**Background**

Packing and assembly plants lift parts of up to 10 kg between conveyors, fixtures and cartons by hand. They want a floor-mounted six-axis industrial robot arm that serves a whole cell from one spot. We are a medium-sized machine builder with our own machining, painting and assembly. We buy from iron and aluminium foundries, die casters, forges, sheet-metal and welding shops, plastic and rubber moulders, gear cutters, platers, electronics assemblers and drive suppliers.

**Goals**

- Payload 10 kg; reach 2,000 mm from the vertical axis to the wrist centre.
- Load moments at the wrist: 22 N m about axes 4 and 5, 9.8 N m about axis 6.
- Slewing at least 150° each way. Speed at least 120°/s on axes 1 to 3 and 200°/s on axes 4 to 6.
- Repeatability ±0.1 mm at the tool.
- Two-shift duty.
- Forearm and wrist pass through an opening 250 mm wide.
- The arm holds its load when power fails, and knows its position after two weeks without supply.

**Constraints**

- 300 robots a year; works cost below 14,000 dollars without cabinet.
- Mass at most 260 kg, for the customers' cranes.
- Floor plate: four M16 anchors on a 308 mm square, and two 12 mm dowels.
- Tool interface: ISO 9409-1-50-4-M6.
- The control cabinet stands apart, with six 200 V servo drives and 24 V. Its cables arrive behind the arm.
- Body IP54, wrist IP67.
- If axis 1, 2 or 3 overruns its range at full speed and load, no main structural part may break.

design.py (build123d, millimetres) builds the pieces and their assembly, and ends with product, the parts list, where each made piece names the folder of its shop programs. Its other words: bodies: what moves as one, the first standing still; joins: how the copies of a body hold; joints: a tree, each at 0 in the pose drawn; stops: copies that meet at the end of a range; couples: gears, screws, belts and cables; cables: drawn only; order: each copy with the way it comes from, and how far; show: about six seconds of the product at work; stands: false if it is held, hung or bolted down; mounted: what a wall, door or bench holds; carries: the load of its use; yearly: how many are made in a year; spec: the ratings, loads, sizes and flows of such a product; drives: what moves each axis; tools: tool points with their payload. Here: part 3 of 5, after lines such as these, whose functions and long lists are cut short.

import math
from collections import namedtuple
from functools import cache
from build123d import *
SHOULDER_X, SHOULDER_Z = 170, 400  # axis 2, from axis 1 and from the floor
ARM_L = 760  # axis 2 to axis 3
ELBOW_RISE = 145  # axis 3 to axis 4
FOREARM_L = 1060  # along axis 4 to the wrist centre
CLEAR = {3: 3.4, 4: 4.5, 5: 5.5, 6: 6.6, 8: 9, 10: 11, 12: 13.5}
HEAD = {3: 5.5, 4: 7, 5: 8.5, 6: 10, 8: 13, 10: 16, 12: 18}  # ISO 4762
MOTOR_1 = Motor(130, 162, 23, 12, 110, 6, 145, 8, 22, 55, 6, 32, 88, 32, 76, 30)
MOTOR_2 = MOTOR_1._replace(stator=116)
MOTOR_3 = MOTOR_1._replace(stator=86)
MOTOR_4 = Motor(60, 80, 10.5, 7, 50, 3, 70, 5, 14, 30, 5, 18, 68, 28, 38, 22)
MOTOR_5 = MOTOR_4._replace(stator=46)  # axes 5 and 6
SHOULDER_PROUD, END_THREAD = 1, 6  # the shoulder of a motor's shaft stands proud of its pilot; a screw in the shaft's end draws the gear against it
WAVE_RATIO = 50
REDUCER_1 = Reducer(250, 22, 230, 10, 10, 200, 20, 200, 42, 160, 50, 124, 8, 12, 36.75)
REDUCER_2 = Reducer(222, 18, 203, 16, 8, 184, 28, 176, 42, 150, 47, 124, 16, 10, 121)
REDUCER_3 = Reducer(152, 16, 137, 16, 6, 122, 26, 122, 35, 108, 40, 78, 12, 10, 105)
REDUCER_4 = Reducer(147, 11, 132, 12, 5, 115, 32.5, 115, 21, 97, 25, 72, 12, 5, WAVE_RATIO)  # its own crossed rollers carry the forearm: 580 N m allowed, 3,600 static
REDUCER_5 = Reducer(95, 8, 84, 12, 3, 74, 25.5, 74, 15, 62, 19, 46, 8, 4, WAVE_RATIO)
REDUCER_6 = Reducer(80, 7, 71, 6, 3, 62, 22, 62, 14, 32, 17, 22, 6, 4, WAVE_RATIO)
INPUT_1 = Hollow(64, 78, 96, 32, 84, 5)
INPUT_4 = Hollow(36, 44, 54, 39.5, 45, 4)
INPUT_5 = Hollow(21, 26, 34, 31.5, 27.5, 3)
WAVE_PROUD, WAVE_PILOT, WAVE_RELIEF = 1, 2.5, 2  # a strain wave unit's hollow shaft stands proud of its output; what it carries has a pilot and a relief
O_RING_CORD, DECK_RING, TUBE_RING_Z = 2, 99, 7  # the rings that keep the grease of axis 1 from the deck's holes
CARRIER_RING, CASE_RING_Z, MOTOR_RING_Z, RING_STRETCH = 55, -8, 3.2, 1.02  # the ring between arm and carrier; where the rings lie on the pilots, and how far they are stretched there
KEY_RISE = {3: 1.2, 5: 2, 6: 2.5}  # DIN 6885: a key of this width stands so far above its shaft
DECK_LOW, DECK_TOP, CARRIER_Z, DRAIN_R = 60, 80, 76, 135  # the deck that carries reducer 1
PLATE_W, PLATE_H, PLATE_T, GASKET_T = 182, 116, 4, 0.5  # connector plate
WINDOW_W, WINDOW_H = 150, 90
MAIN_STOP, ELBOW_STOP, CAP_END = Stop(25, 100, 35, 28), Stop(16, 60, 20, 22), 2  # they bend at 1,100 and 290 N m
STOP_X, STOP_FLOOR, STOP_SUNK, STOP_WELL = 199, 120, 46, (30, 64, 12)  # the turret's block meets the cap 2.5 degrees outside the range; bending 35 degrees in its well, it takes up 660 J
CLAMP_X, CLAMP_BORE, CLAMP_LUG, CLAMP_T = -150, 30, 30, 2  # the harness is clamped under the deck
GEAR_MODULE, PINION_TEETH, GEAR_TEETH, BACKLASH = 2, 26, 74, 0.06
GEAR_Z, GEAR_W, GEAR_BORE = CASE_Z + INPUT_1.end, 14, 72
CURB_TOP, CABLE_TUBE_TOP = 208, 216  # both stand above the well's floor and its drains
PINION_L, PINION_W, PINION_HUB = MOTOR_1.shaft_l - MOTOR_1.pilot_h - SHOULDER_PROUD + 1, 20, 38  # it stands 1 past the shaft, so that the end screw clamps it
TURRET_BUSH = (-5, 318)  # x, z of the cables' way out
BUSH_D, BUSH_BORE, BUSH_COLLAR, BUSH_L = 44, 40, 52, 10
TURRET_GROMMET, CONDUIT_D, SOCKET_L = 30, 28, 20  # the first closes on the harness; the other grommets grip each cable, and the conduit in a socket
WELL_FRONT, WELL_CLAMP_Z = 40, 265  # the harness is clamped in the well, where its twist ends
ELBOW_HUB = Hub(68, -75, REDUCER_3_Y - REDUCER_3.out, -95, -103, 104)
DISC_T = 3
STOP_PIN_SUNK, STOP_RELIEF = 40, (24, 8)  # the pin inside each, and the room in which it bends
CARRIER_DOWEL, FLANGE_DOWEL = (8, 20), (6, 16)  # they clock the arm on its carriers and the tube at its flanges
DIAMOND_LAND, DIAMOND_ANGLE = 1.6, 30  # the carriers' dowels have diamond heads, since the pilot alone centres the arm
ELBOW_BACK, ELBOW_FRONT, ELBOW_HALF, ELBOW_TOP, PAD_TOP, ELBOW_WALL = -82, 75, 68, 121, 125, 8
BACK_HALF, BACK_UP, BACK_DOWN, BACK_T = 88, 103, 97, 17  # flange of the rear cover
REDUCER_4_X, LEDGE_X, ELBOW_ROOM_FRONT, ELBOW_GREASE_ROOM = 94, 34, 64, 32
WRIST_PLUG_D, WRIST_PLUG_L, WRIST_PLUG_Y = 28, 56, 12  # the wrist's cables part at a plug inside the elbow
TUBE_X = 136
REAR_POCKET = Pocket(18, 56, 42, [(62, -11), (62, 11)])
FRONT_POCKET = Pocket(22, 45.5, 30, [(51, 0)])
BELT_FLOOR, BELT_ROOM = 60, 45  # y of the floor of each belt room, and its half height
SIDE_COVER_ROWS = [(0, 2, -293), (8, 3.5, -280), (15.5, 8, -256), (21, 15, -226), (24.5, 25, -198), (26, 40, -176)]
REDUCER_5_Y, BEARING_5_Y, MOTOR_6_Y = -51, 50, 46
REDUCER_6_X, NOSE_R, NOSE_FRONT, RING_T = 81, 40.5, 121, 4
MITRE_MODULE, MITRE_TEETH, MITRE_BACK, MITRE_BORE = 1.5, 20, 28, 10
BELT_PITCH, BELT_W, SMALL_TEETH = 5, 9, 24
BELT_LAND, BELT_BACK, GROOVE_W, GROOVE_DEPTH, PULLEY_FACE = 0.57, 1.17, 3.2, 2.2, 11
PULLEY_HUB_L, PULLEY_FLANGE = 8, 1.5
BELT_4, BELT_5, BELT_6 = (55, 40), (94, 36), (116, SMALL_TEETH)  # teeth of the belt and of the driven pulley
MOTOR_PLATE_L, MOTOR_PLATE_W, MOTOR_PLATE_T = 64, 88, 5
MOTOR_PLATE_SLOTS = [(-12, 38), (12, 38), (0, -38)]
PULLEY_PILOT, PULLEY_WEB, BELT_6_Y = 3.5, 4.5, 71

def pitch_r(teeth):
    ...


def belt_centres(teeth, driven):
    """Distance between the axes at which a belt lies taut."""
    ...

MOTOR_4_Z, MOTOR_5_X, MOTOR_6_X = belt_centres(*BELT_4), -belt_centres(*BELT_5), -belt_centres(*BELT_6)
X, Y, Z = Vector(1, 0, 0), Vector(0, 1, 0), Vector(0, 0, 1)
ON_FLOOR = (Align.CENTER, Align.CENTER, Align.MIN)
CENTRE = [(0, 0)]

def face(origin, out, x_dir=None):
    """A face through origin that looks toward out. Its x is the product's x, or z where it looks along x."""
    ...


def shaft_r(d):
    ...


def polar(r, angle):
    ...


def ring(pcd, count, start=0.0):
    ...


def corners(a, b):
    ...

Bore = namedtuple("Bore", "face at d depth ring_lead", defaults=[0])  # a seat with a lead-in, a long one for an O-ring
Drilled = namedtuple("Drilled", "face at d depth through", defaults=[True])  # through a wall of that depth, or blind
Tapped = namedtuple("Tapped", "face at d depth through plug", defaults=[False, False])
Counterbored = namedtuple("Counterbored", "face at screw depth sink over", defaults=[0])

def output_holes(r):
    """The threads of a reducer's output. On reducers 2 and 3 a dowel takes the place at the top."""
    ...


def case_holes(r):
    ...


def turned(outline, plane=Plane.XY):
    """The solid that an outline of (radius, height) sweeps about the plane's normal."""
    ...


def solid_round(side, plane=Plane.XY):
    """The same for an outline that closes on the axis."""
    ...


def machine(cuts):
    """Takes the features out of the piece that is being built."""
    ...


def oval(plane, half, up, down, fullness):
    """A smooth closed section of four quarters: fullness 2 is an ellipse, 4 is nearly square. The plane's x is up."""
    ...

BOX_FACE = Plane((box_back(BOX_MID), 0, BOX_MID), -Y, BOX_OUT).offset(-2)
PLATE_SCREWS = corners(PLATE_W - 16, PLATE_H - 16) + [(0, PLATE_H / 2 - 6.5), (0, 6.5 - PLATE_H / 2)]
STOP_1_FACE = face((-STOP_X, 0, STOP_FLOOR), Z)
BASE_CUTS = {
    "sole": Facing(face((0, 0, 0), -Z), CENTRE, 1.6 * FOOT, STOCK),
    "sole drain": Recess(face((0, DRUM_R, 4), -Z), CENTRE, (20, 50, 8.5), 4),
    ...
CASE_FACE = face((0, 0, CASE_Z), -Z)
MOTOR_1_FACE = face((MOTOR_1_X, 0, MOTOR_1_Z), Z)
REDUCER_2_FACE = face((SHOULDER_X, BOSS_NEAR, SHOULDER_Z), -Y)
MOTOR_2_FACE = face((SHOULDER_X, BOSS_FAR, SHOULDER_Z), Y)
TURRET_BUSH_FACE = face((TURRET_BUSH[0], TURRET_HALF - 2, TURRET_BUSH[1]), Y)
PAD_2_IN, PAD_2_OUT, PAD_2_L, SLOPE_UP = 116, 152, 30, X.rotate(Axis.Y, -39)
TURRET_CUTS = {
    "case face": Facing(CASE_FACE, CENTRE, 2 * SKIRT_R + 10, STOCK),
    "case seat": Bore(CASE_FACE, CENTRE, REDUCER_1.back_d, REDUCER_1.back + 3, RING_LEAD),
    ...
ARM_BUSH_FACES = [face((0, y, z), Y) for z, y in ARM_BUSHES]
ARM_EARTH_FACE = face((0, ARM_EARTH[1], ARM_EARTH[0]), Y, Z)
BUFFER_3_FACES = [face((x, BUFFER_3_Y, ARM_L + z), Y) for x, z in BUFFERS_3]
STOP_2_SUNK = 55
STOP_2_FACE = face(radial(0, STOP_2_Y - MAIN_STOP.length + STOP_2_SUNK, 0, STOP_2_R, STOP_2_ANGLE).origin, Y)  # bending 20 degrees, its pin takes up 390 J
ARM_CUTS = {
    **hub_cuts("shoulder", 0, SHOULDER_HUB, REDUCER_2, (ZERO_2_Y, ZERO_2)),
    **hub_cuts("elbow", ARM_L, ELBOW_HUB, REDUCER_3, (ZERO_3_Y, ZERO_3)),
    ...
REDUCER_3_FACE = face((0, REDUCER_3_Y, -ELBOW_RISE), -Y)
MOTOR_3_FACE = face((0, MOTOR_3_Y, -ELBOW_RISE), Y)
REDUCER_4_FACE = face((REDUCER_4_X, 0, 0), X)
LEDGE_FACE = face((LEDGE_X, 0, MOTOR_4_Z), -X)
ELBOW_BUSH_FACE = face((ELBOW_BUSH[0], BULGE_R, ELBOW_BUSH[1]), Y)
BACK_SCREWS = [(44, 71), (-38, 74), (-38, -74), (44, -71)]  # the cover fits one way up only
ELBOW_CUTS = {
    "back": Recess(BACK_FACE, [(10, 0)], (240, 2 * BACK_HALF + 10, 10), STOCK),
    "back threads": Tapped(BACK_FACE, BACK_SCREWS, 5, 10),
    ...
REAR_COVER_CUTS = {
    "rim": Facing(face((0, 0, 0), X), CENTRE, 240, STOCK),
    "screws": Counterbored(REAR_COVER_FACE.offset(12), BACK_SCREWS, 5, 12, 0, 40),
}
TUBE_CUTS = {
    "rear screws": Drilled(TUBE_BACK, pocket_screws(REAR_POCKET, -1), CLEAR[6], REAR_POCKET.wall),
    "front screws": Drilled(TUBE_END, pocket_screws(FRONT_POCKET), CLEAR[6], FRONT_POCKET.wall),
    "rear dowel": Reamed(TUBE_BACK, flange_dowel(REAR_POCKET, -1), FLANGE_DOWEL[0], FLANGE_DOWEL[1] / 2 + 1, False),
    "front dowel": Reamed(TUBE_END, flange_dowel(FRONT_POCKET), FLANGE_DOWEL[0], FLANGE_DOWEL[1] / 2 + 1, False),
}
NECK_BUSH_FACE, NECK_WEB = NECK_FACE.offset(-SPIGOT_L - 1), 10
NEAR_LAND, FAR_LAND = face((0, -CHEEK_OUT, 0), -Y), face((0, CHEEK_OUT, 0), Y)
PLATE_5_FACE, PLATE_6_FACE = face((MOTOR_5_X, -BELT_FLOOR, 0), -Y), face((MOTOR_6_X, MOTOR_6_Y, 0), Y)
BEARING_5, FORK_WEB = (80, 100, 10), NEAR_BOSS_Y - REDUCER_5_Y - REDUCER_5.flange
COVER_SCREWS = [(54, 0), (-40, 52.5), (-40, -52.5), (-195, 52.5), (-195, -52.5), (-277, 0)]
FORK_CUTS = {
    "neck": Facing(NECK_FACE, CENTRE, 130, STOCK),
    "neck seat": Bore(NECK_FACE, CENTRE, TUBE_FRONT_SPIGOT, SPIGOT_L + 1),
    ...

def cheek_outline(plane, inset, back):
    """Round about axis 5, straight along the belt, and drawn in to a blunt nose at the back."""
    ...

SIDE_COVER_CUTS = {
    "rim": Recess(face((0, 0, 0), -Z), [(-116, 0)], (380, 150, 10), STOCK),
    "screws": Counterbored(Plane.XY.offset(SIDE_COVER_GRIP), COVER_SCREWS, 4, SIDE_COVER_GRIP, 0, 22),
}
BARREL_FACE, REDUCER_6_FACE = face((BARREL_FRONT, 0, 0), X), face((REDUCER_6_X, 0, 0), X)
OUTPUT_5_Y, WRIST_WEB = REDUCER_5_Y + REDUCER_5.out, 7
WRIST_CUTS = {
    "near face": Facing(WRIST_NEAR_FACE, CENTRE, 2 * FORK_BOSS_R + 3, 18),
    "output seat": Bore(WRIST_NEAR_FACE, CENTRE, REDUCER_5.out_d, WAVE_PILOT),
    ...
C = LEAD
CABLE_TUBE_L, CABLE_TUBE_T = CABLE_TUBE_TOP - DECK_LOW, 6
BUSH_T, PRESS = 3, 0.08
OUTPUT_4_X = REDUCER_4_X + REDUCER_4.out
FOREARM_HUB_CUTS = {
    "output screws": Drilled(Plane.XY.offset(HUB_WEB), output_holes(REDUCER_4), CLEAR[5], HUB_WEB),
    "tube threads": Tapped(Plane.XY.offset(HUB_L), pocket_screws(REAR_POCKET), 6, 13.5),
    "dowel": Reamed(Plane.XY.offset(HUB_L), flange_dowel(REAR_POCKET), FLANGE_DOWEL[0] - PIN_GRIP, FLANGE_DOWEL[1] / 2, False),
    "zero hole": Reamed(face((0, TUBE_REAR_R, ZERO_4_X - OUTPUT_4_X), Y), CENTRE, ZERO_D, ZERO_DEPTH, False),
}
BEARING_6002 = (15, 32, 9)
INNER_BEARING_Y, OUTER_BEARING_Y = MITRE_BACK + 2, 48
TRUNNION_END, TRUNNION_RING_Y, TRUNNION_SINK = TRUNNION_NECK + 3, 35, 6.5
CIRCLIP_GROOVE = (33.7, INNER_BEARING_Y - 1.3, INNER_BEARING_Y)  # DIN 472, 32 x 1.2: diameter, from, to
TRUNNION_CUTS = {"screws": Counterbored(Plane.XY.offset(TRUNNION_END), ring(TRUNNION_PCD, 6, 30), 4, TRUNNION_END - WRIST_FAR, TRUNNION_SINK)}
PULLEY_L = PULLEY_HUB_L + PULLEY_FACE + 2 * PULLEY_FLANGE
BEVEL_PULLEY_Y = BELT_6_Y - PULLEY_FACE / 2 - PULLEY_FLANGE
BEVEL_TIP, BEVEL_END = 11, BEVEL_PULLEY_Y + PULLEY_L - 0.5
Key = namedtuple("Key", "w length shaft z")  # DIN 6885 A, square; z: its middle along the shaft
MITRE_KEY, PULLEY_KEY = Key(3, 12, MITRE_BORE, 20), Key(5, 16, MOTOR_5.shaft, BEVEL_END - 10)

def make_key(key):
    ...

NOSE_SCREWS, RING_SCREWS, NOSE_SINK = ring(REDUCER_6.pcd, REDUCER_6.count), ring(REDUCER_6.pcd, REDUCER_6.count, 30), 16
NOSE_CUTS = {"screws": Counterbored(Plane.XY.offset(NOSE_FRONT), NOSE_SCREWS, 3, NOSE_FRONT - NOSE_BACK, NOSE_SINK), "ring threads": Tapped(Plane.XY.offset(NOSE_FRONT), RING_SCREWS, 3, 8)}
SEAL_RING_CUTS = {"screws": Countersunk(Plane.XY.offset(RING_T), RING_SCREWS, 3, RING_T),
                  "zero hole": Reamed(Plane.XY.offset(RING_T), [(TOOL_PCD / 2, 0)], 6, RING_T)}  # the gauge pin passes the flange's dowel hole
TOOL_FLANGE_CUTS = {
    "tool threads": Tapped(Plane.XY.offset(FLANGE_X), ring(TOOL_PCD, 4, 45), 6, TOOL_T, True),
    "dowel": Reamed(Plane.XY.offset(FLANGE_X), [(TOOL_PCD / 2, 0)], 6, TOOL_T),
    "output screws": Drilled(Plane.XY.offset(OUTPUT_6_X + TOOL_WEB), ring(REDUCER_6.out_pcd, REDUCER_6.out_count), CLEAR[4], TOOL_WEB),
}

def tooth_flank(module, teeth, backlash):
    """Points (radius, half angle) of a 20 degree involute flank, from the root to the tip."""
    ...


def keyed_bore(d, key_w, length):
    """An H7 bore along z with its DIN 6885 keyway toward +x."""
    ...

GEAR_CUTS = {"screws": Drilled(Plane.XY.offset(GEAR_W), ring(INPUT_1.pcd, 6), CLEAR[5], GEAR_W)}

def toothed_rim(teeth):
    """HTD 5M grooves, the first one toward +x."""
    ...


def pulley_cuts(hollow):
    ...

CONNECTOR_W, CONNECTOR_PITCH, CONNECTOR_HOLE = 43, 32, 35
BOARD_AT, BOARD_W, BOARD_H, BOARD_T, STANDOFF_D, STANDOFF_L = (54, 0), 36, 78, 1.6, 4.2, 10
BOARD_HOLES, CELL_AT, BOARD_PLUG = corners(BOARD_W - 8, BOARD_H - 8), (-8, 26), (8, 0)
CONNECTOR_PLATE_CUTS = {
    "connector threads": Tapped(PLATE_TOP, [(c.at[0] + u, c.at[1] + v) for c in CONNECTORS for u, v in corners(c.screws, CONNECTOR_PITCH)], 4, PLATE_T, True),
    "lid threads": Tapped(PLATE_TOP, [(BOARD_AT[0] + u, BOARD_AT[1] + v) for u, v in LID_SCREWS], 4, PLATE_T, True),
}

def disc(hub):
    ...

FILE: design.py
def make_elbow_disc():
    return disc(ELBOW_HUB)


def make_plate_gasket():
    with BuildPart() as gasket:
        with BuildSketch():
            RectangleRounded(PLATE_W, PLATE_H, 6)
            RectangleRounded(WINDOW_W, WINDOW_H - 4, 10, mode=Mode.SUBTRACT)
            with Locations(*PLATE_SCREWS):
                Circle(CLEAR[4] / 2, mode=Mode.SUBTRACT)
        extrude(amount=GASKET_T)
    return gasket.part


def make_rear_gasket():
    with BuildPart() as gasket:
        with BuildSketch():
            add(Face(oval(Plane.XY, BACK_HALF - 0.5, BACK_UP - 0.5, BACK_DOWN - 0.5, 2.7)))
            with Locations((18, 0)):
                RectangleRounded(146, 100, 12, mode=Mode.SUBTRACT)
            with Locations(*BACK_SCREWS):
                Circle(CLEAR[5] / 2, mode=Mode.SUBTRACT)
        extrude(amount=GASKET_T)
    return gasket.part


def make_side_gasket():
    with BuildPart() as gasket:
        with BuildSketch():
            add(Face(cheek_outline(Plane.XY, SIDE_COVER_ROWS[0][1] + 0.5, SIDE_COVER_ROWS[0][2] + 1)))
            Circle(BEARING_5[1] / 2 + 0.5, mode=Mode.SUBTRACT)
            RectangleRounded(36 - MOTOR_6_X, 2 * BELT_ROOM, 10, align=(Align.MAX, Align.CENTER), mode=Mode.SUBTRACT)
            with Locations(*COVER_SCREWS):
                Circle(CLEAR[4] / 2, mode=Mode.SUBTRACT)
        extrude(amount=GASKET_T)
    return gasket.part


def make_backup_board():
    with BuildPart() as board:
        with BuildSketch():
            Rectangle(BOARD_W, BOARD_H)
            with Locations(*BOARD_HOLES):
                Circle(1.6, mode=Mode.SUBTRACT)
            with Locations((CELL_AT[0] + 6, CELL_AT[1] - 2.75), (CELL_AT[0] - 6, CELL_AT[1] - 49.25)):  # for the cell's holder
                Circle(1.3, mode=Mode.SUBTRACT)
        extrude(amount=BOARD_T)
    return board.part


# ================================================================ bought: servo motors (the flange's face is z = 0, the shaft points to +z)
def motor_section(m):
    """A square with its corners notched for the screws; on the large motors a rib runs along each edge of each side."""
    with BuildSketch() as section:
        Rectangle(m.frame, m.frame - 2 * m.notch)
        Rectangle(m.frame - 2 * m.notch, m.frame)
        chamfer([v for v in section.vertices() if max(abs(v.X), abs(v.Y)) > m.frame / 2 - m.notch + 1], 0.35 * m.notch)
        if m.frame > 100:
            with PolarLocations(m.frame / 2, 4):
                Trapezoid(0.42 * m.frame, 6, 45, rotation=90, mode=Mode.SUBTRACT)
    return section.sketch


def motor_socket(m, side):
    """Where the lead leaves its plug: side 1 is power and brake, -1 the encoder."""
    return Vector(-m.frame / 2, side * 0.125 * m.frame, -m.stator - m.brake - m.cap_l * (0.45 - 0.15 * side))


def add_plug(m, side):
    """A keyed angle plug beside the encoder, within the frame's square."""
    with Locations((-m.frame / 2, side * 0.125 * m.frame, -m.stator - m.brake)):
        Box(m.frame / 2 - m.cap_d / 2 + (-0.5 if side > 0 else 4), 0.21 * m.frame, 0.85 * m.cap_l, align=(Align.MIN, Align.CENTER, Align.MAX))

def make_motor_stator(m):
    with BuildPart() as stator:
        with BuildSketch():
            Rectangle(m.frame, m.frame)
            Circle(m.corners / 2, mode=Mode.INTERSECT)
        extrude(amount=-m.flange)
        extrude(motor_section(m), m.stator, dir=-Z)
        add(solid_round([(shaft_r(m.pilot), 0), (shaft_r(m.pilot), m.pilot_h - C), (m.pilot / 2 - C, m.pilot_h)]))
        if m.frame > 100:
            add(o_ring_groove(m.pilot, MOTOR_RING_Z), mode=Mode.SUBTRACT)
        bearing, bore = m.shaft / 2 + 3, 0.29 * m.frame
        add(solid_round([(bearing + 0.05, m.pilot_h), (bearing + 0.05, -m.flange), (bore, -m.flange), (bore, -m.stator)]), mode=Mode.SUBTRACT)
        machine({"screws": Drilled(Plane.XY, ring(m.pcd, 4, 45), CLEAR[m.screw], m.flange)})
    return stator.part


def make_motor_brake(m):
    with BuildPart() as brake:
        extrude(motor_section(m).moved(Pos(0, 0, -m.stator)), m.brake, dir=-Z)
        add_plug(m, 1)
        bearing, disc_z = m.shaft / 2 + 0.05, -m.stator - 0.35 * m.brake
        add(solid_round([(bearing, -m.stator), (bearing, disc_z + 0.3), (0.32 * m.frame, disc_z + 0.3), (0.32 * m.frame, disc_z - 3.3), (bearing, disc_z - 3.3), (bearing, -m.stator - m.brake)]), mode=Mode.SUBTRACT)
    return brake.part


def make_motor_encoder(m):
    back = -m.stator - m.brake
    with BuildPart() as encoder:
        add(solid_round([(m.cap_d / 2, back), (m.cap_d / 2, back - m.cap_l + 3), (m.cap_d / 2 - 3, back - m.cap_l)]))
        add_plug(m, -1)
        add(solid_round([(m.cap_d / 2 - 4.5, back), (m.cap_d / 2 - 4.5, back - m.cap_l + 6)]), mode=Mode.SUBTRACT)
    return encoder.part


def end_thread(m):
    return Tapped(Plane.XY.offset(m.shaft_l), CENTRE, END_THREAD, 14)


def make_motor_rotor(m):
    """Shaft with its key, magnets, the brake's disc and the encoder's disc."""
    r, bearing, magnets, disc_z, back = m.shaft / 2 - 0.01, m.shaft / 2 + 3, 0.29 * m.frame - 0.6, -m.stator - 0.35 * m.brake, -m.stator - m.brake
    shoulder = m.pilot_h + SHOULDER_PROUD
    with BuildPart() as rotor:
        add(solid_round([(r - C, m.shaft_l), (r, m.shaft_l - C), (r, shoulder), (bearing, shoulder), (bearing, -m.flange - 0.3), (magnets, -m.flange - 0.3), (magnets, 0.3 - m.stator), (r, 0.3 - m.stator),
                         (r, disc_z), (0.3 * m.frame, disc_z), (0.3 * m.frame, disc_z - 3), (r, disc_z - 3), (r, back - 6), (m.cap_d / 2 - 7, back - 6), (m.cap_d / 2 - 7, back - 8)]))
        add(make_key(Key(m.key_w, m.key_l, m.shaft, m.shaft_l - 2 - m.key_l / 2)))
        if m.frame > 100:
            machine({"end thread": end_thread(m)})
    return rotor.part


# ================================================================ bought: reducers
O_RING_DEPTH, O_RING_HALF = 0.8 * O_RING_CORD, 0.65 * O_RING_CORD  # of its groove


def o_ring_groove(d, z):
    floor = d / 2 - O_RING_DEPTH
    return turned([(floor, z - O_RING_HALF), (d, z - O_RING_HALF), (d, z + O_RING_HALF), (floor, z + O_RING_HALF)])


def o_ring_bore(d):
    """The ring for a pilot of this diameter is sold so much smaller than its groove."""
    return math.floor((d - 2 * O_RING_DEPTH) / RING_STRETCH)


def make_o_ring(d):
    """As it lies in its groove."""
    with BuildPart() as part:
        Torus(d / 2 - O_RING_DEPTH + O_RING_CORD / 2, O_RING_CORD / 2)
    return part.part


def face_ring_groove(d, z):
    middle = d / 2 - O_RING_DEPTH + O_RING_CORD / 2
    return turned([(middle - O_RING_HALF, z - O_RING_DEPTH), (middle + O_RING_HALF, z - O_RING_DEPTH), (middle + O_RING_HALF, z), (middle - O_RING_HALF, z)])


def output_r(r):
    return shaft_r(max(r.out_d, r.front_d - 12) if r.od < 100 else r.out_d)


def case_grip(r):
    """What is left of the flange under a screw's head: the cases that show have sunk heads."""
    return r.flange - r.screw - 0.5 if r in (REDUCER_2, REDUCER_3, REDUCER_4) else r.flange


def case_cuts(r):
    top = Plane.XY.offset(r.flange)
    heads = {"heads": Drilled(top, case_holes(r), HEAD[r.screw] + 0.8, r.flange - case_grip(r))} if case_grip(r) < r.flange else {}
    return {"screws": Drilled(top, case_holes(r), CLEAR[r.screw], r.flange), **heads}


def main_bearings(r, play):
    """The two angular contact rows of a cycloidal reducer, or the crossed rollers of reducer 6."""
    race, size = output_r(r), 0.025 * r.od + play
    rows = [r.front / 2 + 1] if r.ratio == WAVE_RATIO else [10 - r.back, r.front - 10]
    return [turned([(race + size, z), (race, z + size), (race - size, z), (race, z - size)]) for z in rows]


def make_reducer_case(r, shaft=0):
    """The ring of a cycloidal reducer; with shaft, the housing of reducer 6, closed round its input."""
    with BuildPart() as case:
        add(solid_round([(r.back_d / 2 - 1, -r.back), (shaft_r(r.back_d), 1 - r.back), (shaft_r(r.back_d), 0), (r.od / 2, 0), (r.od / 2, r.flange - 1), (r.od / 2 - 1, r.flange),
                         (shaft_r(r.front_d), r.flange), (shaft_r(r.front_d), r.front - 1), (r.front_d / 2 - 1, r.front)]))
        room = output_r(r) + 0.3
        if shaft:
            add(solid_round([(shaft / 2 + 0.3, -r.back), (shaft / 2 + 0.3, 6 - r.back), (0.36 * r.back_d, 6 - r.back), (0.36 * r.back_d, 2), (room, 2), (room, r.front)]), mode=Mode.SUBTRACT)
        else:
            add(solid_round([(room, -r.back), (room, r.front)]), mode=Mode.SUBTRACT)
        add([o_ring_groove(r.back_d, CASE_RING_Z), *main_bearings(r, 0.3)], mode=Mode.SUBTRACT)
        machine(case_cuts(r))
    return case.part


def output_threads(r):
    return Tapped(Plane.XY.offset(r.out), output_holes(r), r.out_screw, 2 * r.out_screw + 1, True)


def input_collar(shaft, play):
    """The bearing in which the input of reducer 1 runs."""
    return [(shaft / 2, 20 + play), (shaft / 2 + 6 + play, 20 + play), (shaft / 2 + 6 + play, 10 - play), (shaft / 2, 10 - play)]


def make_reducer_output(r, bore):
    """The carrier of a cycloidal reducer, or the output of reducer 6 with its flexspline."""
    wave, low = r.ratio == WAVE_RATIO, 2 - r.back
    step = [(output_r(r), r.front + 0.5), (shaft_r(r.out_d), r.front + 0.5)] if output_r(r) > r.out_d / 2 else []
    with BuildPart() as output:
        add(solid_round([(output_r(r), 2.3 if wave else low), *step, (shaft_r(r.out_d), r.out - C), (r.out_d / 2 - C, r.out)]))
        add(main_bearings(r, 0))
        if wave:
            cup = 0.36 * r.back_d
            add(turned([(cup - 0.4, 3), (cup - 0.4, 7 - r.back), (cup - 1.4, 7 - r.back), (cup - 1.4, 3)]))
        add(solid_round([(bore / 2 + 0.3, low), (bore / 2 + 0.3, r.out - 9 if wave else r.out)]), mode=Mode.SUBTRACT)
        if r == REDUCER_1:
            add([face_ring_groove(DECK_RING, r.out), solid_round(input_collar(bore, 0.3))], mode=Mode.SUBTRACT)
        elif not wave:
            add(face_ring_groove(CARRIER_RING, r.out), mode=Mode.SUBTRACT)
            machine({"dowel": Drilled(Plane.XY.offset(r.out), [(0, r.out_pcd / 2)], CARRIER_DOWEL[0], CARRIER_DOWEL[1] / 2 + 2)})
        machine({"threads": output_threads(r)})
    return output.part


def input_threads(hollow):
    return Tapped(face((0, 0, -hollow.end), -Z), ring(hollow.pcd, 6), hollow.screw, {3: 4.5, 4: 6.5, 5: 10}[hollow.screw], True)


def wave_cam(r, shaft):
    cam = 0.36 * r.back_d - 1.7
    return [(shaft / 2, 15 - r.back), (cam, 15 - r.back), (cam, 8 - r.back), (shaft / 2, 8 - r.back)]


def make_input_1():
    """The hollow input of reducer 1, with a spigot for the centre gear."""
    r, hollow = REDUCER_1, INPUT_1
    with BuildPart() as shaft:
        add(solid_round([(hollow.shaft / 2, 30), *input_collar(hollow.shaft, 0), (hollow.shaft / 2, -r.back - 0.4), (shaft_r(hollow.end_d), -r.back - 0.4), (shaft_r(hollow.end_d), C - hollow.end),
                         (hollow.end_d / 2 - C, -hollow.end), (shaft_r(GEAR_BORE), -hollow.end), (shaft_r(GEAR_BORE), -hollow.end - 6)]))
        Cylinder(hollow.bore / 2, 200, mode=Mode.SUBTRACT)
        machine({"threads": input_threads(hollow)})
    return shaft.part


def make_hollow_unit_case(r, hollow):
    """Reducers 4 and 5: closed strain wave units with a hollow input."""
    with BuildPart() as case:
        with Locations((0, 0, -r.back)):
            Cylinder(r.back_d / 2, r.back + r.front, align=ON_FLOOR)
        chamfer(case.edges().filter_by(GeomType.CIRCLE), 0.8)
        Cylinder(r.od / 2, r.flange, align=ON_FLOOR)
        machine(case_cuts(r))
        with BuildSketch(Plane.XY.offset(-0.8 * r.back)):  # joint of the input cover
            Circle(r.back_d / 2 + 1)
            Circle(r.back_d / 2 - 0.4, mode=Mode.SUBTRACT)
        extrude(amount=0.5, mode=Mode.SUBTRACT)
        with Locations((0, 0, -r.back)):
            with PolarLocations(0.43 * r.back_d, 6, start_angle=30):  # sunk screws of the cover
                Cylinder(0.035 * r.back_d, 4, mode=Mode.SUBTRACT)
        with Locations((0, 0, 2)):  # the output turns in here, on its rollers
            Cylinder(r.out_d / 2 + 0.45, r.out, align=ON_FLOOR, mode=Mode.SUBTRACT)
        Hole(hollow.shaft / 2 + 0.45)
    return case.part


def make_hollow_unit_output(r, hollow):
    with BuildPart() as output:
        with Locations((0, 0, 2.3)):
            Cylinder(r.out_d / 2, r.out - 2.3, align=ON_FLOOR)
        chamfer(output.edges().filter_by(GeomType.CIRCLE), 0.5)
        machine({"threads": output_threads(r)})
        with Locations((0, 0, r.out)):
            Cylinder(hollow.shaft / 2 + 2.5, 2, mode=Mode.SUBTRACT)  # seat of the shaft's seal
        Hole(hollow.shaft / 2 + 0.45)
    return output.part


def make_hollow_unit_input(r, hollow):
    with BuildPart() as shaft:
        with Locations((0, 0, -hollow.end)):
            Cylinder(hollow.shaft / 2, hollow.end + r.out + WAVE_PROUD, align=ON_FLOOR)
            Cylinder(hollow.end_d / 2, hollow.end - r.back - 0.4, align=ON_FLOOR)
        machine({"threads": input_threads(hollow)})
        Hole(hollow.bore / 2)
        chamfer(shaft.faces().sort_by(Axis.Z)[-1].edges(), 0.5)
    return shaft.part


INPUT_GEAR_D, INPUT_6_D = 38, 16
DRAW_GAP, DRAW_WEB = 1.5, 17  # the bore ends so far past the motor's shaft, so that the draw bolt holds the gear against the shoulder


def make_input_gear(r, motor, reach):
    """The input gear of reducer 2 or 3, on the motor whose flange, at z = 0, lies `reach` below the reducer's seat."""
    foot, floor, end = motor.pilot_h + SHOULDER_PROUD, motor.shaft_l + DRAW_GAP, reach + r.out - 10
    with BuildPart() as gear:
        add(solid_round([(INPUT_GEAR_D / 2, foot), (INPUT_GEAR_D / 2, end - 2), (INPUT_GEAR_D / 2 - 2, end)]))
        add(keyed_bore(motor.shaft, motor.key_w, floor), mode=Mode.SUBTRACT)
        machine({"lead-in": Bore(face((0, 0, foot), -Z), CENTRE, motor.shaft, floor - foot),
                 "draw bolt": Counterbored(Plane.XY.offset(end), CENTRE, END_THREAD, end - floor, end - floor - DRAW_WEB)})
    return gear.part


def make_input_6():
    r, seat = REDUCER_6, MITRE_BACK - REDUCER_6_X
    with BuildPart() as shaft:
        add(solid_round([(INPUT_6_D / 2, r.out - 9.3), *wave_cam(r, INPUT_6_D), (INPUT_6_D / 2, seat), (MITRE_BORE / 2 - 0.01, seat), (MITRE_BORE / 2 - 0.01, BEVEL_TIP - REDUCER_6_X)]))
        add(make_key(MITRE_KEY._replace(z=MITRE_KEY.z - REDUCER_6_X)))
    return shaft.part


# ================================================================ bought: belts, pulleys, mitre gears, bearings, seals, fittings
PULLEY_HUB_D, MITRE_HUB_D, MITRE_SCREW_Z = 27, 24, 23


def make_motor_pulley(flanged=True):
    """The second pulley of belt 6 has no flanges, so that the belt slides on."""
    with BuildPart() as pulley:
        Cylinder(PULLEY_HUB_D / 2, PULLEY_L, align=ON_FLOOR)
        if flanged:
            with Locations((0, 0, PULLEY_HUB_L), (0, 0, PULLEY_L - PULLEY_FLANGE)):
                Cylinder(21, PULLEY_FLANGE, align=ON_FLOOR)
        extrude(toothed_rim(SMALL_TEETH).moved(Pos(0, 0, PULLEY_HUB_L + PULLEY_FLANGE)), PULLEY_FACE, dir=Z)
        add(keyed_bore(MOTOR_5.shaft, MOTOR_5.key_w, PULLEY_L), mode=Mode.SUBTRACT)
        machine({"set screw": Drilled(face((PULLEY_HUB_D / 2, 0, PULLEY_HUB_L - 3), X), CENTRE, 4, 6)})
    return pulley.part


def belt_point(belt, s, out):
    """The point s along the pitch line, clockwise from the top of the motor's pulley, and `out` outside it."""
    r1, r2, c = pitch_r(SMALL_TEETH), pitch_r(belt[1]), belt_centres(*belt)
    a = math.asin((r1 - r2) / c)
    run, wrap = c * math.cos(a), r2 * (math.pi - 2 * a)
    if s < run:
        return (r1 + out) * math.sin(a) + s * math.cos(a), (r1 + out) * math.cos(a) - s * math.sin(a)
    if s < run + wrap:
        x, y = polar(r2 + out, math.degrees(math.pi / 2 - a - (s - run) / r2))
        return c + x, y
    if s < 2 * run + wrap:
        s -= run + wrap
        return c + (r2 + out) * math.sin(a) - s * math.cos(a), -(r2 + out) * math.cos(a) - s * math.sin(a)
    return polar(r1 + out, math.degrees(a - math.pi / 2 - (s - 2 * run - wrap) / r1))


def make_belt(belt):
    r1, r2, c = pitch_r(SMALL_TEETH) + BELT_BACK, pitch_r(belt[1]) + BELT_BACK, belt_centres(*belt)
    tooth = [(-1.55, 0), (-0.8, 1.8), (0.8, 1.8), (1.55, 0)]
    a = math.asin((r1 - r2) / c)
    near, far = (r1 * math.sin(a), r1 * math.cos(a)), (c + r2 * math.sin(a), r2 * math.cos(a))
    with BuildPart() as part:
        with BuildSketch():
            with BuildLine():
                Line(near, far)
                ThreePointArc(far, (c + r2, 0), (far[0], -far[1]))
                Line((far[0], -far[1]), (near[0], -near[1]))
                ThreePointArc((near[0], -near[1]), (-r1, 0), near)
            make_face()
            Polygon(*[belt_point(belt, (k + 0.5) * BELT_PITCH + u, -BELT_LAND - depth) for k in range(belt[0]) for u, depth in tooth][::-1], align=None, mode=Mode.SUBTRACT)
        extrude(amount=BELT_W / 2, both=True)
    return part.part


def make_mitre_gear():
    """The apex of its pitch cone is the origin; a tooth and the keyway look toward +x."""
    r, s = MITRE_MODULE * MITRE_TEETH / 2, math.sqrt(0.5)
    flank = tooth_flank(MITRE_MODULE, MITRE_TEETH / s, 0.16)
    flank = [(flank[0][0] - 0.3, flank[1][1]), flank[1], flank[2], flank[3], flank[4], flank[5]]

    def on_back_cone(radius, angle):
        rise = radius - r / s
        return Vector(*polar(r + rise * s, math.degrees(angle / s)), r - rise * s)

    heel = [on_back_cone(radius, -a) for radius, a in flank] + [on_back_cone(radius, a) for radius, a in flank[::-1]]
    heel = [p * (r / s / p.dot(Vector(s, 0, s))) for p in heel]
    toe, root = 0.72, 1.25 * MITRE_MODULE * s
    tooth = Solid.make_loft([Wire.make_polygon(heel), Wire.make_polygon([p * toe for p in heel])], True)
    with BuildPart() as gear:
        add(solid_round([(toe * (r - root) - 1, toe * (r + root) + 0.5), (toe * (r - root) - 0.2, toe * (r + root) - 0.3), (r - root + 0.2, r + root + 0.3), (MITRE_HUB_D / 2, r + root + 2), (MITRE_HUB_D / 2, MITRE_BACK)]))
        with PolarLocations(0, MITRE_TEETH):
            add(tooth)
        add(keyed_bore(MITRE_BORE, MITRE_KEY.w, MITRE_BACK), mode=Mode.SUBTRACT)
        machine({"set screw": Drilled(face((MITRE_HUB_D / 2, 0, MITRE_SCREW_Z), X), CENTRE, 4, 6)})
    return gear.part


def make_ring(bore, outside, width):
    with BuildPart() as part:
        Cylinder(outside / 2, width, align=ON_FLOOR)
        Hole(bore / 2)
    return part.part


def ball_row(bearing, play=0):
    bore, outside, width = bearing
    with BuildPart() as row:
        with Locations((0, 0, width / 2)):
            Torus((bore + outside) / 4, 0.14 * (outside - bore) + play)
    return row.part


def make_inner_ring(bearing):
    bore, outside, width = bearing
    with BuildPart() as part:
        add(make_ring(bore, round(0.68 * bore + 0.32 * outside, 1), width))
        add(ball_row(bearing, 0.1), mode=Mode.SUBTRACT)
    return part.part


def make_outer_ring(bearing):
    """With the balls and the seals."""
    bore, outside, width = bearing
    with BuildPart() as part:
        add(make_ring(round(0.68 * bore + 0.32 * outside, 1) + 0.6, outside, width))
        add(ball_row(bearing))
    return part.part


def make_lip_seal(seal):
    r, outside, w = seal[0] / 2, seal[1] / 2, seal[2]
    k = min(1, (outside - r) / 10)  # a slim seal has thinner walls
    with BuildPart() as part:
        add(turned([(outside, 0), (outside, w), (r + k, w), (r - 0.2, 0.3 * w), (r + 1.2 * k, 0.1 * w), (r + 2.8 * k, 0.2 * w), (r + 2.8 * k, w - 2 * k), (outside - 2 * k, w - 2 * k), (outside - 2 * k, 0)]))
    return part.part


def make_grommet(holes, socket=False):
    """Its lips lie in the bush's mouth and behind its end; holes: (diameter, place). It is slit, to close round the cables after the plugs have passed; the slit is left out"""
    r = BUSH_BORE / 2 + 0.2
    with BuildPart() as grommet:
        add(solid_round([(r + 1.8, BUSH_T), (r, BUSH_T - 1.8), (r, -BUSH_L), (r + 1, -BUSH_L), (r - 1, -BUSH_L - 2)]))
        if socket:
            add(make_ring(CONDUIT_D, CONDUIT_D + 8, SOCKET_L).moved(Pos(0, 0, BUSH_T)))
        machine({k: Drilled(Plane.XY.offset(BUSH_T), [place], d, BUSH_T + BUSH_L + 2) for k, (d, place) in enumerate(holes)})
    return grommet.part


def make_pin(d, length):
    with BuildPart() as pin:
        Cylinder(d / 2, length, align=ON_FLOOR)
        chamfer(pin.edges().filter_by(GeomType.CIRCLE), 0.1 * d)
    return pin.part


def make_diamond_pin(d, length):
    """A round shank, and a head relieved to two lands: it holds along x, and gives along y, toward the pilot."""
    r, slope = shaft_r(d), math.tan(math.radians(DIAMOND_ANGLE))
    half = DIAMOND_LAND / 2 + slope * math.sqrt(r ** 2 - DIAMOND_LAND ** 2 / 4)
    with BuildSketch() as head:
        Circle(r)
        Polygon((half / slope, 0), (0, half), (-half / slope, 0), (0, -half), align=None, mode=Mode.INTERSECT)
    with BuildPart() as pin:
        add(make_pin(d, length))
        with BuildSketch(Plane.XY.offset(length / 2)):
            Circle(d)
            add(head.sketch, mode=Mode.SUBTRACT)
        extrude(amount=length / 2, mode=Mode.SUBTRACT)
    return pin.part


def make_stop_cap(stop):
    """It is pushed over the end of a pin that stands on z = 0."""
    with BuildPart() as cap:
        with Locations((0, 0, stop.length + CAP_END - stop.cap_l)):
            Cylinder(stop.cap_d / 2, stop.cap_l, align=ON_FLOOR)
        fillet(cap.edges().sort_by(Axis.Z)[-1], 3)
        Cylinder(stop.d / 2 - 0.2, stop.length, align=ON_FLOOR, mode=Mode.SUBTRACT)
    return cap.part


def make_wrist_plug():
    """Both halves, mated, along z; each grips its cables at its end."""
    r, half = WRIST_PLUG_D / 2, WRIST_PLUG_L / 2
    with BuildPart() as plug:
        add(solid_round([(r - 2, -half), (r, 2 - half), (r, 11), (r + 2, 11), (r + 2, 21), (r, 21), (r, half - 2), (r - 2, half)]))
    return plug.part


TERMINAL_T, TERMINAL_MOUTH = 0.8, (11.3, 0, 2)


def make_ring_terminal():
    """The ring lies on z = 0, and the wire leaves along +x."""
    with BuildPart() as terminal:
        with BuildSketch():
            Circle(4.75)
            with Locations((3.55, 0)):
                Rectangle(7.1, 3.4)
            Circle(2.65, mode=Mode.SUBTRACT)
        extrude(amount=TERMINAL_T)
        with BuildSketch(Plane.YZ.offset(6.5)):
            with Locations((0, TERMINAL_MOUTH[2])):
                Circle(2)
                Circle(2 - TERMINAL_T, mode=Mode.SUBTRACT)
        extrude(amount=4.8)
    return terminal.part


def make_grease_nipple():
    with BuildPart() as nipple:
        with BuildSketch():
            RegularPolygon(3.5, 6, major_radius=False)
        extrude(amount=3)
        add(solid_round([(3, -5.5), (3, 1), (2.3, 4), (2.3, 6), (3.25, 7.5), (2.2, 10)]))
    return nipple.part


def make_circlip():
    r = CIRCLIP_GROOVE[0] / 2
    with BuildPart() as clip:
        with BuildSketch():
            Circle(r)
            with Locations((0, -0.6)):
                Circle(r - 2.6, mode=Mode.SUBTRACT)
            Rectangle(6.6, 2 * r, align=(Align.CENTER, Align.MAX), mode=Mode.SUBTRACT)
            with Locations((-5.8, 4.2 - r), (5.8, 4.2 - r)):
                Circle(2.5)
                Circle(1.25, mode=Mode.SUBTRACT)
        extrude(amount=1.2)
    return clip.part


def make_cable_clamp(bore):
    """A P-clamp round a line parallel to x; its lug lies under z = 0, and its screw at the origin. The wrap that packs the harness tight in it is left out"""
    with BuildPart() as clamp:
        with BuildSketch(Plane.YZ):
            with Locations((-CLAMP_LUG, -bore / 2 - CLAMP_T)):
                Circle(bore / 2 + CLAMP_T)
                Circle(bore / 2, mode=Mode.SUBTRACT)
            with Locations((8, 0)):
                Rectangle(CLAMP_LUG + 8, CLAMP_T, align=(Align.MAX, Align.MAX))
        extrude(amount=7.5, both=True)
        Hole(CLEAR[5] / 2, 3)
    return clamp.part


def make_connector(c):
    """Bulkhead housing with its keyed insert and locking pins."""
    body = c.flange - 20
    with BuildPart() as connector:
        with BuildSketch():
            RectangleRounded(c.flange, CONNECTOR_W, 4)
        extrude(amount=4)
        with BuildSketch():
            RectangleRounded(body, CONNECTOR_W, 5)
        extrude(amount=28)
        with BuildSketch(Plane.XY.offset(28)):
            RectangleRounded(body - 7, 36, 3)
            RectangleRounded(body - 20, 27, 2, mode=Mode.SUBTRACT)
            with Locations((body / 2 - 5, 0)):
                Rectangle(4, 5, mode=Mode.SUBTRACT)
        extrude(amount=-14, mode=Mode.SUBTRACT)
        with Locations((0, 0, 28)):
            with GridLocations((body - 22) / c.rows, 6, c.rows, 4):
                Hole(1.2, 8)
        with Locations(Location((0, 0, 20), (0, 90, 0))):
            Cylinder(2.5, body + 8)
        Box(c.hole - 4, CONNECTOR_HOLE - 2, 12, align=(Align.CENTER, Align.CENTER, Align.MAX))
        machine({"screws": Drilled(Plane.XY.offset(4), corners(c.screws, CONNECTOR_PITCH), CLEAR[4], 4)})
    return connector.part


@cache
def make_screw(standard, d, length):
    r = d / 2
    tip = [(r, 0.1 * d - length), (0.4 * d, -length)]
    head, top = {
        "ISO4762": ([(0.45 * HEAD[d], d), (HEAD[d] / 2, 0.9 * d), (HEAD[d] / 2, 0), (r, 0)], d),
        "ISO7380": ([(0.4 * d, 0.55 * d), (0.7 * d, 0.35 * d), (0.9 * d, 0.08 * d), (0.9 * d, 0), (r, 0)], 0.55 * d),
        "ISO10642": ([(1.12 * d, 0), (r, -0.62 * d)], 0),
        "ISO4026": ([(r, 0)], 0),
        "DIN906": ([(r, 0)], 0),  # its taper is left out
    }[standard]
    with BuildPart() as screw:
        add(solid_round(head + tip))
        with BuildSketch(Plane.XY.offset(top)):
            RegularPolygon((0.8 if standard == "ISO4762" else 0.55) * r, 6, major_radius=False)
        extrude(amount=-(0.55 if standard == "ISO4762" else 0.35) * d, mode=Mode.SUBTRACT)
    return screw.part


# ================================================================ where everything sits
ARM = Pos(SHOULDER_X, 0, SHOULDER_Z)
ELBOW = ARM * Pos(0, 0, ARM_L + ELBOW_RISE)
TUBE = ELBOW * Pos(TUBE_X, 0, 0)
WRIST = ELBOW * Pos(FOREARM_L, 0, 0)
FORWARD, ACROSS = face((0, 0, 0), X).location, face((0, 0, 0), Y).location
FLIP = Rot(180, 0, 0)


def up(height):
    return Pos(0, 0, height)


def on(cut, link=Location(), lift=0):
    """The places of a feature's holes, `lift` above its face."""
    return [link * cut.face.location * Pos(*point, lift) for point in cut.at]


def spots(place, points, height):
    return [place * Pos(*point, height) for point in points]


def way(place):
    return Plane(place).z_dir


def belt_drive(belt, motor, toward, axis):
    """The belt, and its two pulleys turned so that their grooves take its teeth. motor: the middle of the motor's pulley."""
    lay, c = Plane(motor, toward, axis), belt_centres(*belt)
    first, second = Vector(*belt_point(belt, (belt[0] - 0.5) * BELT_PITCH, 0)), Vector(*belt_point(belt, (round(c / BELT_PITCH) + 4.5) * BELT_PITCH, 0)) - Vector(c, 0)
    turn = lambda v: Rot(0, 0, math.degrees(math.atan2(v.Y, v.X)))
    return lay.location, lay.location * turn(first), lay.location * Pos(c, 0) * turn(second)


PLATE = BOX_FACE.location * up(GASKET_T)
LID_AT = PLATE * Pos(*BOARD_AT, PLATE_T + GASKET_T)
BOARD = LID_AT * up(PLATE_T - STANDOFF_L) * FLIP
CASE = {1: CASE_FACE.location, 2: REDUCER_2_FACE.location, 3: ELBOW * REDUCER_3_FACE.location, 4: ELBOW * REDUCER_4_FACE.location,
        5: WRIST * face((0, REDUCER_5_Y, 0), Y).location, 6: WRIST * REDUCER_6_FACE.location}
REDUCERS = {1: REDUCER_1, 2: REDUCER_2, 3: REDUCER_3, 4: REDUCER_4, 5: REDUCER_5, 6: REDUCER_6}
MOTORS = {1: MOTOR_1, 2: MOTOR_2, 3: MOTOR_3, 4: MOTOR_4, 5: MOTOR_5, 6: MOTOR_5}
MOTOR_PLATES = {4: ELBOW * LEDGE_FACE.location, 5: WRIST * PLATE_5_FACE.location, 6: WRIST * PLATE_6_FACE.location}
MOTOR = {1: Plane(MOTOR_1_FACE.origin, -X, -Z).location, 2: Plane(MOTOR_2_FACE.origin, X, -Y).location, 3: ELBOW * Plane(MOTOR_3_FACE.origin, X, -Y).location,
         4: MOTOR_PLATES[4] * up(MOTOR_PLATE_T) * FLIP, 5: MOTOR_PLATES[5] * Rot(0, 0, -90), 6: MOTOR_PLATES[6]}
PULLEY_MID = PULLEY_FACE / 2 - PULLEY_PILOT  # from the end of a reducer's input to the middle of its belt
BELT, SMALL, LARGE = {}, {}, {}
for axis, link, belt, *lay in ((4, ELBOW, BELT_4, (REDUCER_4_X - INPUT_4.end - PULLEY_MID, 0, MOTOR_4_Z), -Z, X),
                               (5, WRIST, BELT_5, (MOTOR_5_X, REDUCER_5_Y - INPUT_5.end - PULLEY_MID, 0), X, -Y),
                               (6, WRIST, BELT_6, (MOTOR_6_X, BELT_6_Y, 0), X, Y)):
    BELT[axis], SMALL[axis], LARGE[axis] = (link * place for place in belt_drive(belt, *lay))
PULLEY_RISE = PULLEY_HUB_L + PULLEY_FLANGE + PULLEY_FACE / 2
PULLEYS = [SMALL[axis] * up(-PULLEY_RISE) for axis in (4, 5, 6)] + [LARGE[6] * FLIP * up(-PULLEY_RISE)]
PULLEY_4, PULLEY_5 = LARGE[4] * FLIP * up(-PULLEY_MID), LARGE[5] * up(-PULLEY_MID)
ROTOR = {1: MOTOR[1] * Rot(0, 0, 180 / PINION_TEETH), 2: MOTOR[2], 3: MOTOR[3], **{axis: Location(Plane(MOTOR[axis].position, Plane(SMALL[axis]).x_dir, way(MOTOR[axis]))) for axis in (4, 5, 6)}}
PINION = ROTOR[1] * up(MOTOR_1.pilot_h + SHOULDER_PROUD)
BEVEL = LARGE[6] * up(-BELT_6_Y)
BEVEL_TURN = math.degrees(math.atan2(Plane(BEVEL).x_dir.Z, Plane(BEVEL).x_dir.X))
MITRE_6 = WRIST * Plane((0, 0, 0), Y.rotate(Axis.X, BEVEL_TURN + 180 / MITRE_TEETH), X).location
HUB = ELBOW * FORWARD * up(OUTPUT_4_X)
FRONT = WRIST * FORWARD
DISCS = [ARM * ARM_CUTS[f"{end} floor"].face.location for end in ("shoulder", "elbow")]
REAR_COVER = ELBOW * Pos(ELBOW_BACK - GASKET_T, 0, 0)
LANDS = [WRIST * land.location for land in (NEAR_LAND, FAR_LAND)]
BUSHES = [TURRET_BUSH_FACE.location, *[ARM * at.location for at in ARM_BUSH_FACES], ELBOW * ELBOW_BUSH_FACE.location, WRIST * NECK_BUSH_FACE.location]
NIPPLES = [on(TURRET_CUTS["grease 1"])[0], on(TURRET_CUTS["grease 2"])[0], on(ELBOW_CUTS["grease 3"], ELBOW)[0]]
OUTLETS = [on(ARM_CUTS[f"{end} outlet"], ARM)[0] for end in ("shoulder", "elbow")]  # opened while grease is pumped in, so that it flushes the reducer
MAIN_STOPS = [STOP_1_FACE.location * up(-STOP_SUNK), ARM * STOP_2_FACE.location * up(-STOP_2_SUNK)]
ELBOW_STOPS = [ARM * at.location * up(-STOP_PIN_SUNK) for at in BUFFER_3_FACES]
CARRIER_DOWELS = [on(ARM_CUTS[f"{end} dowel"], ARM, -CARRIER_DOWEL[1] / 2)[0] for end in ("shoulder", "elbow")]
FLANGE_DOWELS = on(FOREARM_HUB_CUTS["dowel"], HUB, -FLANGE_DOWEL[1] / 2) + on(FORK_CUTS["neck dowel"], WRIST, -FLANGE_DOWEL[1] / 2)
CABLE_CLAMPS = on(BASE_CUTS["clamp thread"]) + on(TURRET_CUTS["well clamp thread"])
CONDUIT_CLAMPS = on(TURRET_CUTS["conduit clamp thread"]) + on(ELBOW_CUTS["conduit clamp thread"], ELBOW) + on(ELBOW_CUTS["plug clamp thread"], ELBOW)  # the last holds the wrist's plug
CONDUIT_HELD = [Plane(clamp * Pos(0, CLAMP_LUG, CONDUIT_D / 2 + CLAMP_T)) for clamp in CONDUIT_CLAMPS]
WRIST_PLUG = face(CONDUIT_HELD[2].origin, -Y).location
TERMINALS = [on(BASE_CUTS["earth thread"])[0] * Rot(0, 0, -120), ARM * ARM_EARTH_FACE.location * Rot(0, 0, 90)]
PLATE_WASHERS, PLATE_WASHER = [p for plate in MOTOR_PLATES.values() for p in spots(plate, MOTOR_PLATE_SLOTS, MOTOR_PLATE_T)], (4.3, 9, 0.8)
PINION_WASHER, PULLEY_WASHER, SPACER_L = (6.4, 28, 2.5), (4.3, 20, 2), OUTER_BEARING_Y - INNER_BEARING_Y - BEARING_6002[2]


# ---------------------------------------------------------------- the way of the harness
# The bundle passes each station with this heading; in a grommet its cables lie further apart.
Station = namedtuple("Station", "body point heading spread", defaults=[1])
SPREAD = 1.3


def through_grommet(body, bush, heading):
    """The mouth of its socket and its two faces, as the cables meet them."""
    stations = [Station(body, (bush * up(z)).position, heading, spread) for z, spread in ((BUSH_T + SOCKET_L, 1), (BUSH_T, SPREAD), (-BUSH_L - 2, SPREAD))]
    return stations if heading.dot(way(bush)) < 0 else stations[::-1]


def through_clamp(body, held, heading):
    return [Station(body, held.origin + heading * step, heading) for step in (-10, 10)]


ASIDE = 3.2  # the cables of motors 1 and 2 lie on one side of the rest, which therefore pass so far off the middle of the clamps and the first grommet
AXIS_4_Z = ELBOW.position.Z
TO_MOTOR_1 = [  # it twists in the cable tube, between two clamps
    Station("base", (-215, ASIDE, 39), X), Station("base", (CLAMP_X, ASIDE, DECK_LOW - CLAMP_T - CLAMP_BORE / 2 - ASIDE), X), Station("base", (-45, 0, 22), X), Station("base", (0, 0, 67), Z),
    Station("turret", (0, 0, CABLE_TUBE_TOP), Z), Station("turret", (ASIDE, ASIDE, WELL_CLAMP_Z + 5), Z)]

TO_MOTOR_2 = TO_MOTOR_1 + [Station("turret", (TURRET_BUSH[0] + ASIDE, y, TURRET_BUSH[1] - ASIDE), Y) for y in (55, 102)]
CONDUIT_2 = [  # its loop is 630 long between clamp and grommet; leaning right forward takes 560, laid round the shoulder's boss
    Station("turret", (-10, 152, 372), Z), Station("turret", (-22, 100, 440), (-0.1, -1, 0.3)), Station("turret", (-14, 22, 464), (0.4, -0.85, 0.35)), *through_clamp("turret", CONDUIT_HELD[0], SLOPE_UP),
    Station("turret", (80, 62, 556), (-0.2, 1, 0.25)), Station("upper arm", (25, 175, 660), (0, 0, 1)), Station("upper arm", (100, 70, 730), (0.7, -1, -0.35))]
INTO_ARM, OUT_OF_ARM = through_grommet("upper arm", BUSHES[1], -Y), through_grommet("upper arm", BUSHES[2], Y)
CONDUIT_3 = [  # its loop is 720 long; reaching right back takes 670
    Station("upper arm", (110, 60, 805), (-0.7, 1, -0.15)), Station("upper arm", (-25, 250, 890), (-0.1, 0.1, 1)), Station("elbow", (30, 135, 1020), (0.45, -0.85, 0.6)), *through_clamp("elbow", CONDUIT_HELD[1], Z)]
TO_MOTOR_3 = [*TO_MOTOR_2, *CONDUIT_2, *INTO_ARM, Station("upper arm", (SHOULDER_X, -172, 738), Z), *OUT_OF_ARM, *CONDUIT_3]
OVER_MOTOR_3, INTO_ELBOW = [Station("elbow", (58, 135, 1205), (0, 0.75, 0.65)), Station("elbow", (90, 190, 1280), (0.75, 0, 0.65))], through_grommet("elbow", BUSHES[3], -Y)
TO_MOTOR_4 = TO_MOTOR_3 + OVER_MOTOR_3 + INTO_ELBOW
TO_PLUG = TO_MOTOR_4 + [Station("elbow", (WRIST_PLUG * up(-WRIST_PLUG_L / 2)).position, -Y)]
TO_WRIST = [  # it twists in the sleeve and the tube, between the plug and the fork's grommet
    Station("elbow", (WRIST_PLUG * up(WRIST_PLUG_L / 2)).position, -Y), Station("elbow", (158, -40, AXIS_4_Z), X), Station("elbow", (210, 0, AXIS_4_Z), X), Station("forearm", (310, 0, AXIS_4_Z), X),
    *through_grommet("forearm", BUSHES[4], X)]

# diameter and place in the bundle of each motor's power cable and encoder cable, and the way that they take
ROUND_CORE = ring(14.8, 7, 180)
LEADS = {1: ((8, polar(14.5, 118)), (5, polar(13, 88)), TO_MOTOR_1), 2: ((8, polar(14.5, 152)), (5, polar(13, 182)), TO_MOTOR_2), 3: ((8, (0, 0)), (5, ROUND_CORE[4]), TO_MOTOR_3),
         4: ((6, ROUND_CORE[0]), (5, ROUND_CORE[1]), TO_MOTOR_4), 5: ((6, ROUND_CORE[2]), (5, ROUND_CORE[3]), TO_PLUG), 6: ((6, ROUND_CORE[5]), (5, ROUND_CORE[6]), TO_PLUG)}
WRIST_LEADS = {axis: ((6, polar(4.6, power)), (5, polar(4.6, encoder)), TO_WRIST) for axis, power, encoder in ((5, 240, 330), (6, 150, 60))}


def sections(stations):
    """The bundle's cross section at each station; it doesn't twist on its way."""
    before, planes = Vector(stations[0].heading), []
    side = Z if abs(before.Y) > 0.9 else Y
    for station in stations:
        heading = Vector(station.heading).normalized()
        if (turn := before.cross(heading)).length > 0.01:
            side = side.rotate(Axis((0, 0, 0), turn), before.get_angle(heading))
        before = heading
        planes.append(Plane(station.point, side, heading))
    return planes


def grommet_at(bush, stations):
    """It is turned to suit the cables."""
    return Plane(bush.position, min(sections(stations), key=lambda plane: (plane.origin - bush.position).length).x_dir, way(bush)).location


def grommet_holes(leads, axes):
    """Seen from the side where the cables come in."""
    return [(d, (SPREAD * u, -SPREAD * v)) for axis in axes for d, (u, v) in leads[axis][:2]]


def case_screws(axis):
    return spots(CASE[axis], case_holes(REDUCERS[axis]), case_grip(REDUCERS[axis]))


def motor_screws(axis):
    return spots(MOTOR[axis] * FLIP, ring(MOTORS[axis].pcd, 4, 45), MOTORS[axis].flange)


def set_screw(place, z, key):
    return place * face((key.shaft / 2 + KEY_RISE[key.w] + 4, 0, z), X).location


# All screws are class 12.9 and go in with thread locker, which also seals the threads that go right through; it isn't drawn
Screws = namedtuple("Screws", "standard d length places")
SCREWS = {
    "Plate screw": Screws("ISO4762", 4, 10, on(BASE_CUTS["plate threads"], lift=GASKET_T + PLATE_T)),
    "Lid screw": Screws("ISO4762", 4, 8, on(CONNECTOR_PLATE_CUTS["lid threads"], PLATE, GASKET_T + PLATE_T)),
    "Connector screw": Screws("ISO4762", 4, 8, on(CONNECTOR_PLATE_CUTS["connector threads"], PLATE, 4)),
    "Board screw": Screws("ISO7380", 3, 6, spots(BOARD, BOARD_HOLES, BOARD_T)),
    "Clamp screw": Screws("ISO4762", 5, 10, [clamp * up(CLAMP_T) for clamp in CABLE_CLAMPS + CONDUIT_CLAMPS]),
    "Earth screw": Screws("ISO4762", 5, 8, [place * up(TERMINAL_T) for place in TERMINALS]),
    "Grease plug": Screws("DIN906", 8, 8, OUTLETS),
    "Base plug": Screws("DIN906", 12, 10, on(BASE_CUTS["outlet 1"], lift=-1)),
    "Wrist grease plug": Screws("DIN906", 8, 8, [on(WRIST_CUTS[f"grease {k}"], WRIST, -0.5)[0] for k in (1, 2)]),
    "Deck bolt": Screws("ISO4762", 12, 35, on(BASE_CUTS["carrier bolts"])),
    "Cable tube screw": Screws("ISO4762", 5, 14, on(BASE_CUTS["cable tube threads"], lift=CABLE_TUBE_T)),
    "Turret bolt": Screws("ISO4762", 10, 35, case_screws(1)),
    "Gear screw": Screws("ISO4762", 5, 22, on(GEAR_CUTS["screws"], up(GEAR_Z))),
    "Pinion screw": Screws("ISO7380", 6, 12, [PINION * up(PINION_L + PINION_WASHER[2])]),
    "Draw bolt": Screws("ISO4762", END_THREAD, 30, [ROTOR[axis] * up(MOTORS[axis].shaft_l + DRAW_GAP + DRAW_WEB) for axis in (2, 3)]),
    "Motor bolt": Screws("ISO4762", 8, 25, motor_screws(1) + motor_screws(2) + motor_screws(3)),
    "Shoulder case bolt": Screws("ISO4762", 8, 25, case_screws(2)),
    "Shoulder bolt": Screws("ISO4762", 10, 30, on(ARM_CUTS["shoulder bolts"], ARM, -10.5)),
    "Elbow case bolt": Screws("ISO4762", 6, 22, case_screws(3)),
    "Elbow bolt": Screws("ISO4762", 10, 25, on(ARM_CUTS["elbow bolts"], ARM, -10.5)),
    "Disc screw": Screws("ISO10642", 3, 8, on(ARM_CUTS["shoulder disc threads"], ARM, DISC_T - 0.09) + on(ARM_CUTS["elbow disc threads"], ARM, DISC_T - 0.09)),
    "Roll case screw": Screws("ISO4762", 5, 16, case_screws(4)),
    "Hub screw": Screws("ISO4762", 5, 20, on(FOREARM_HUB_CUTS["output screws"], HUB)),
    "Roll pulley screw": Screws("ISO4762", 4, 10, on(pulley_cuts(INPUT_4)["screws"], PULLEY_4)),
    "Pulley screw": Screws("ISO4762", 3, 8, on(pulley_cuts(INPUT_5)["screws"], PULLEY_5)),
    "Motor screw": Screws("ISO4762", 5, 12, motor_screws(4) + motor_screws(5) + motor_screws(6)),
    "Motor plate screw": Screws("ISO4762", 4, 12, [place * up(PLATE_WASHER[2]) for place in PLATE_WASHERS]),
    "Set screw": Screws("ISO4026", 4, 4, [set_screw(p, PULLEY_HUB_L - 3, PULLEY_KEY) for p in PULLEYS] + [set_screw(p, MITRE_SCREW_Z, MITRE_KEY) for p in (BEVEL, MITRE_6)]),
    "Rear cover screw": Screws("ISO4762", 5, 20, on(REAR_COVER_CUTS["screws"], REAR_COVER)),
    "Tube screw": Screws("ISO4762", 6, 30, on(TUBE_CUTS["rear screws"], TUBE, -REAR_POCKET.wall)),
    "Neck screw": Screws("ISO4762", 6, 35, on(TUBE_CUTS["front screws"], TUBE, -FRONT_POCKET.wall)),
    "Pitch case screw": Screws("ISO4762", 3, 14, on(FORK_CUTS["reducer 5 threads"], WRIST, REDUCER_5.flange)),
    "Wrist screw": Screws("ISO4762", 4, 12, on(WRIST_CUTS["output screws"], WRIST, -WRIST_WEB)),
    "Trunnion screw": Screws("ISO4762", 4, 25, on(TRUNNION_CUTS["screws"], WRIST * ACROSS, -TRUNNION_SINK)),
    "End screw": Screws("ISO7380", 4, 10, [BEVEL * up(BEVEL_PULLEY_Y + PULLEY_L + PULLEY_WASHER[2])]),
    "Nose screw": Screws("ISO4762", 3, 30, on(NOSE_CUTS["screws"], FRONT, -NOSE_SINK)),
    "Ring screw": Screws("ISO10642", 3, 10, on(SEAL_RING_CUTS["screws"], FRONT * up(NOSE_FRONT), -0.09)),
    "Flange screw": Screws("ISO4762", 4, 16, on(TOOL_FLANGE_CUTS["output screws"], FRONT)),
    "Side cover screw": Screws("ISO4762", 4, 12, [p for land in LANDS for p in on(SIDE_COVER_CUTS["screws"], land * up(GASKET_T))]),
}
for name in ("Tube screw", "Neck screw", "Wrist screw"):  # these go in from behind the face that they are drilled from
    SCREWS[name] = SCREWS[name]._replace(places=[place * FLIP for place in SCREWS[name].places])


def screws(name):
    standard, d, length, places = SCREWS[name]
    return [place * make_screw(standard, d, length) for place in places]


def each(places, piece):
    return [place * piece for place in places]


if __name__ == "__main__":
    wrist_motors, wrist_rotors = [MOTOR[5], MOTOR[6]], [ROTOR[5], ROTOR[6]]
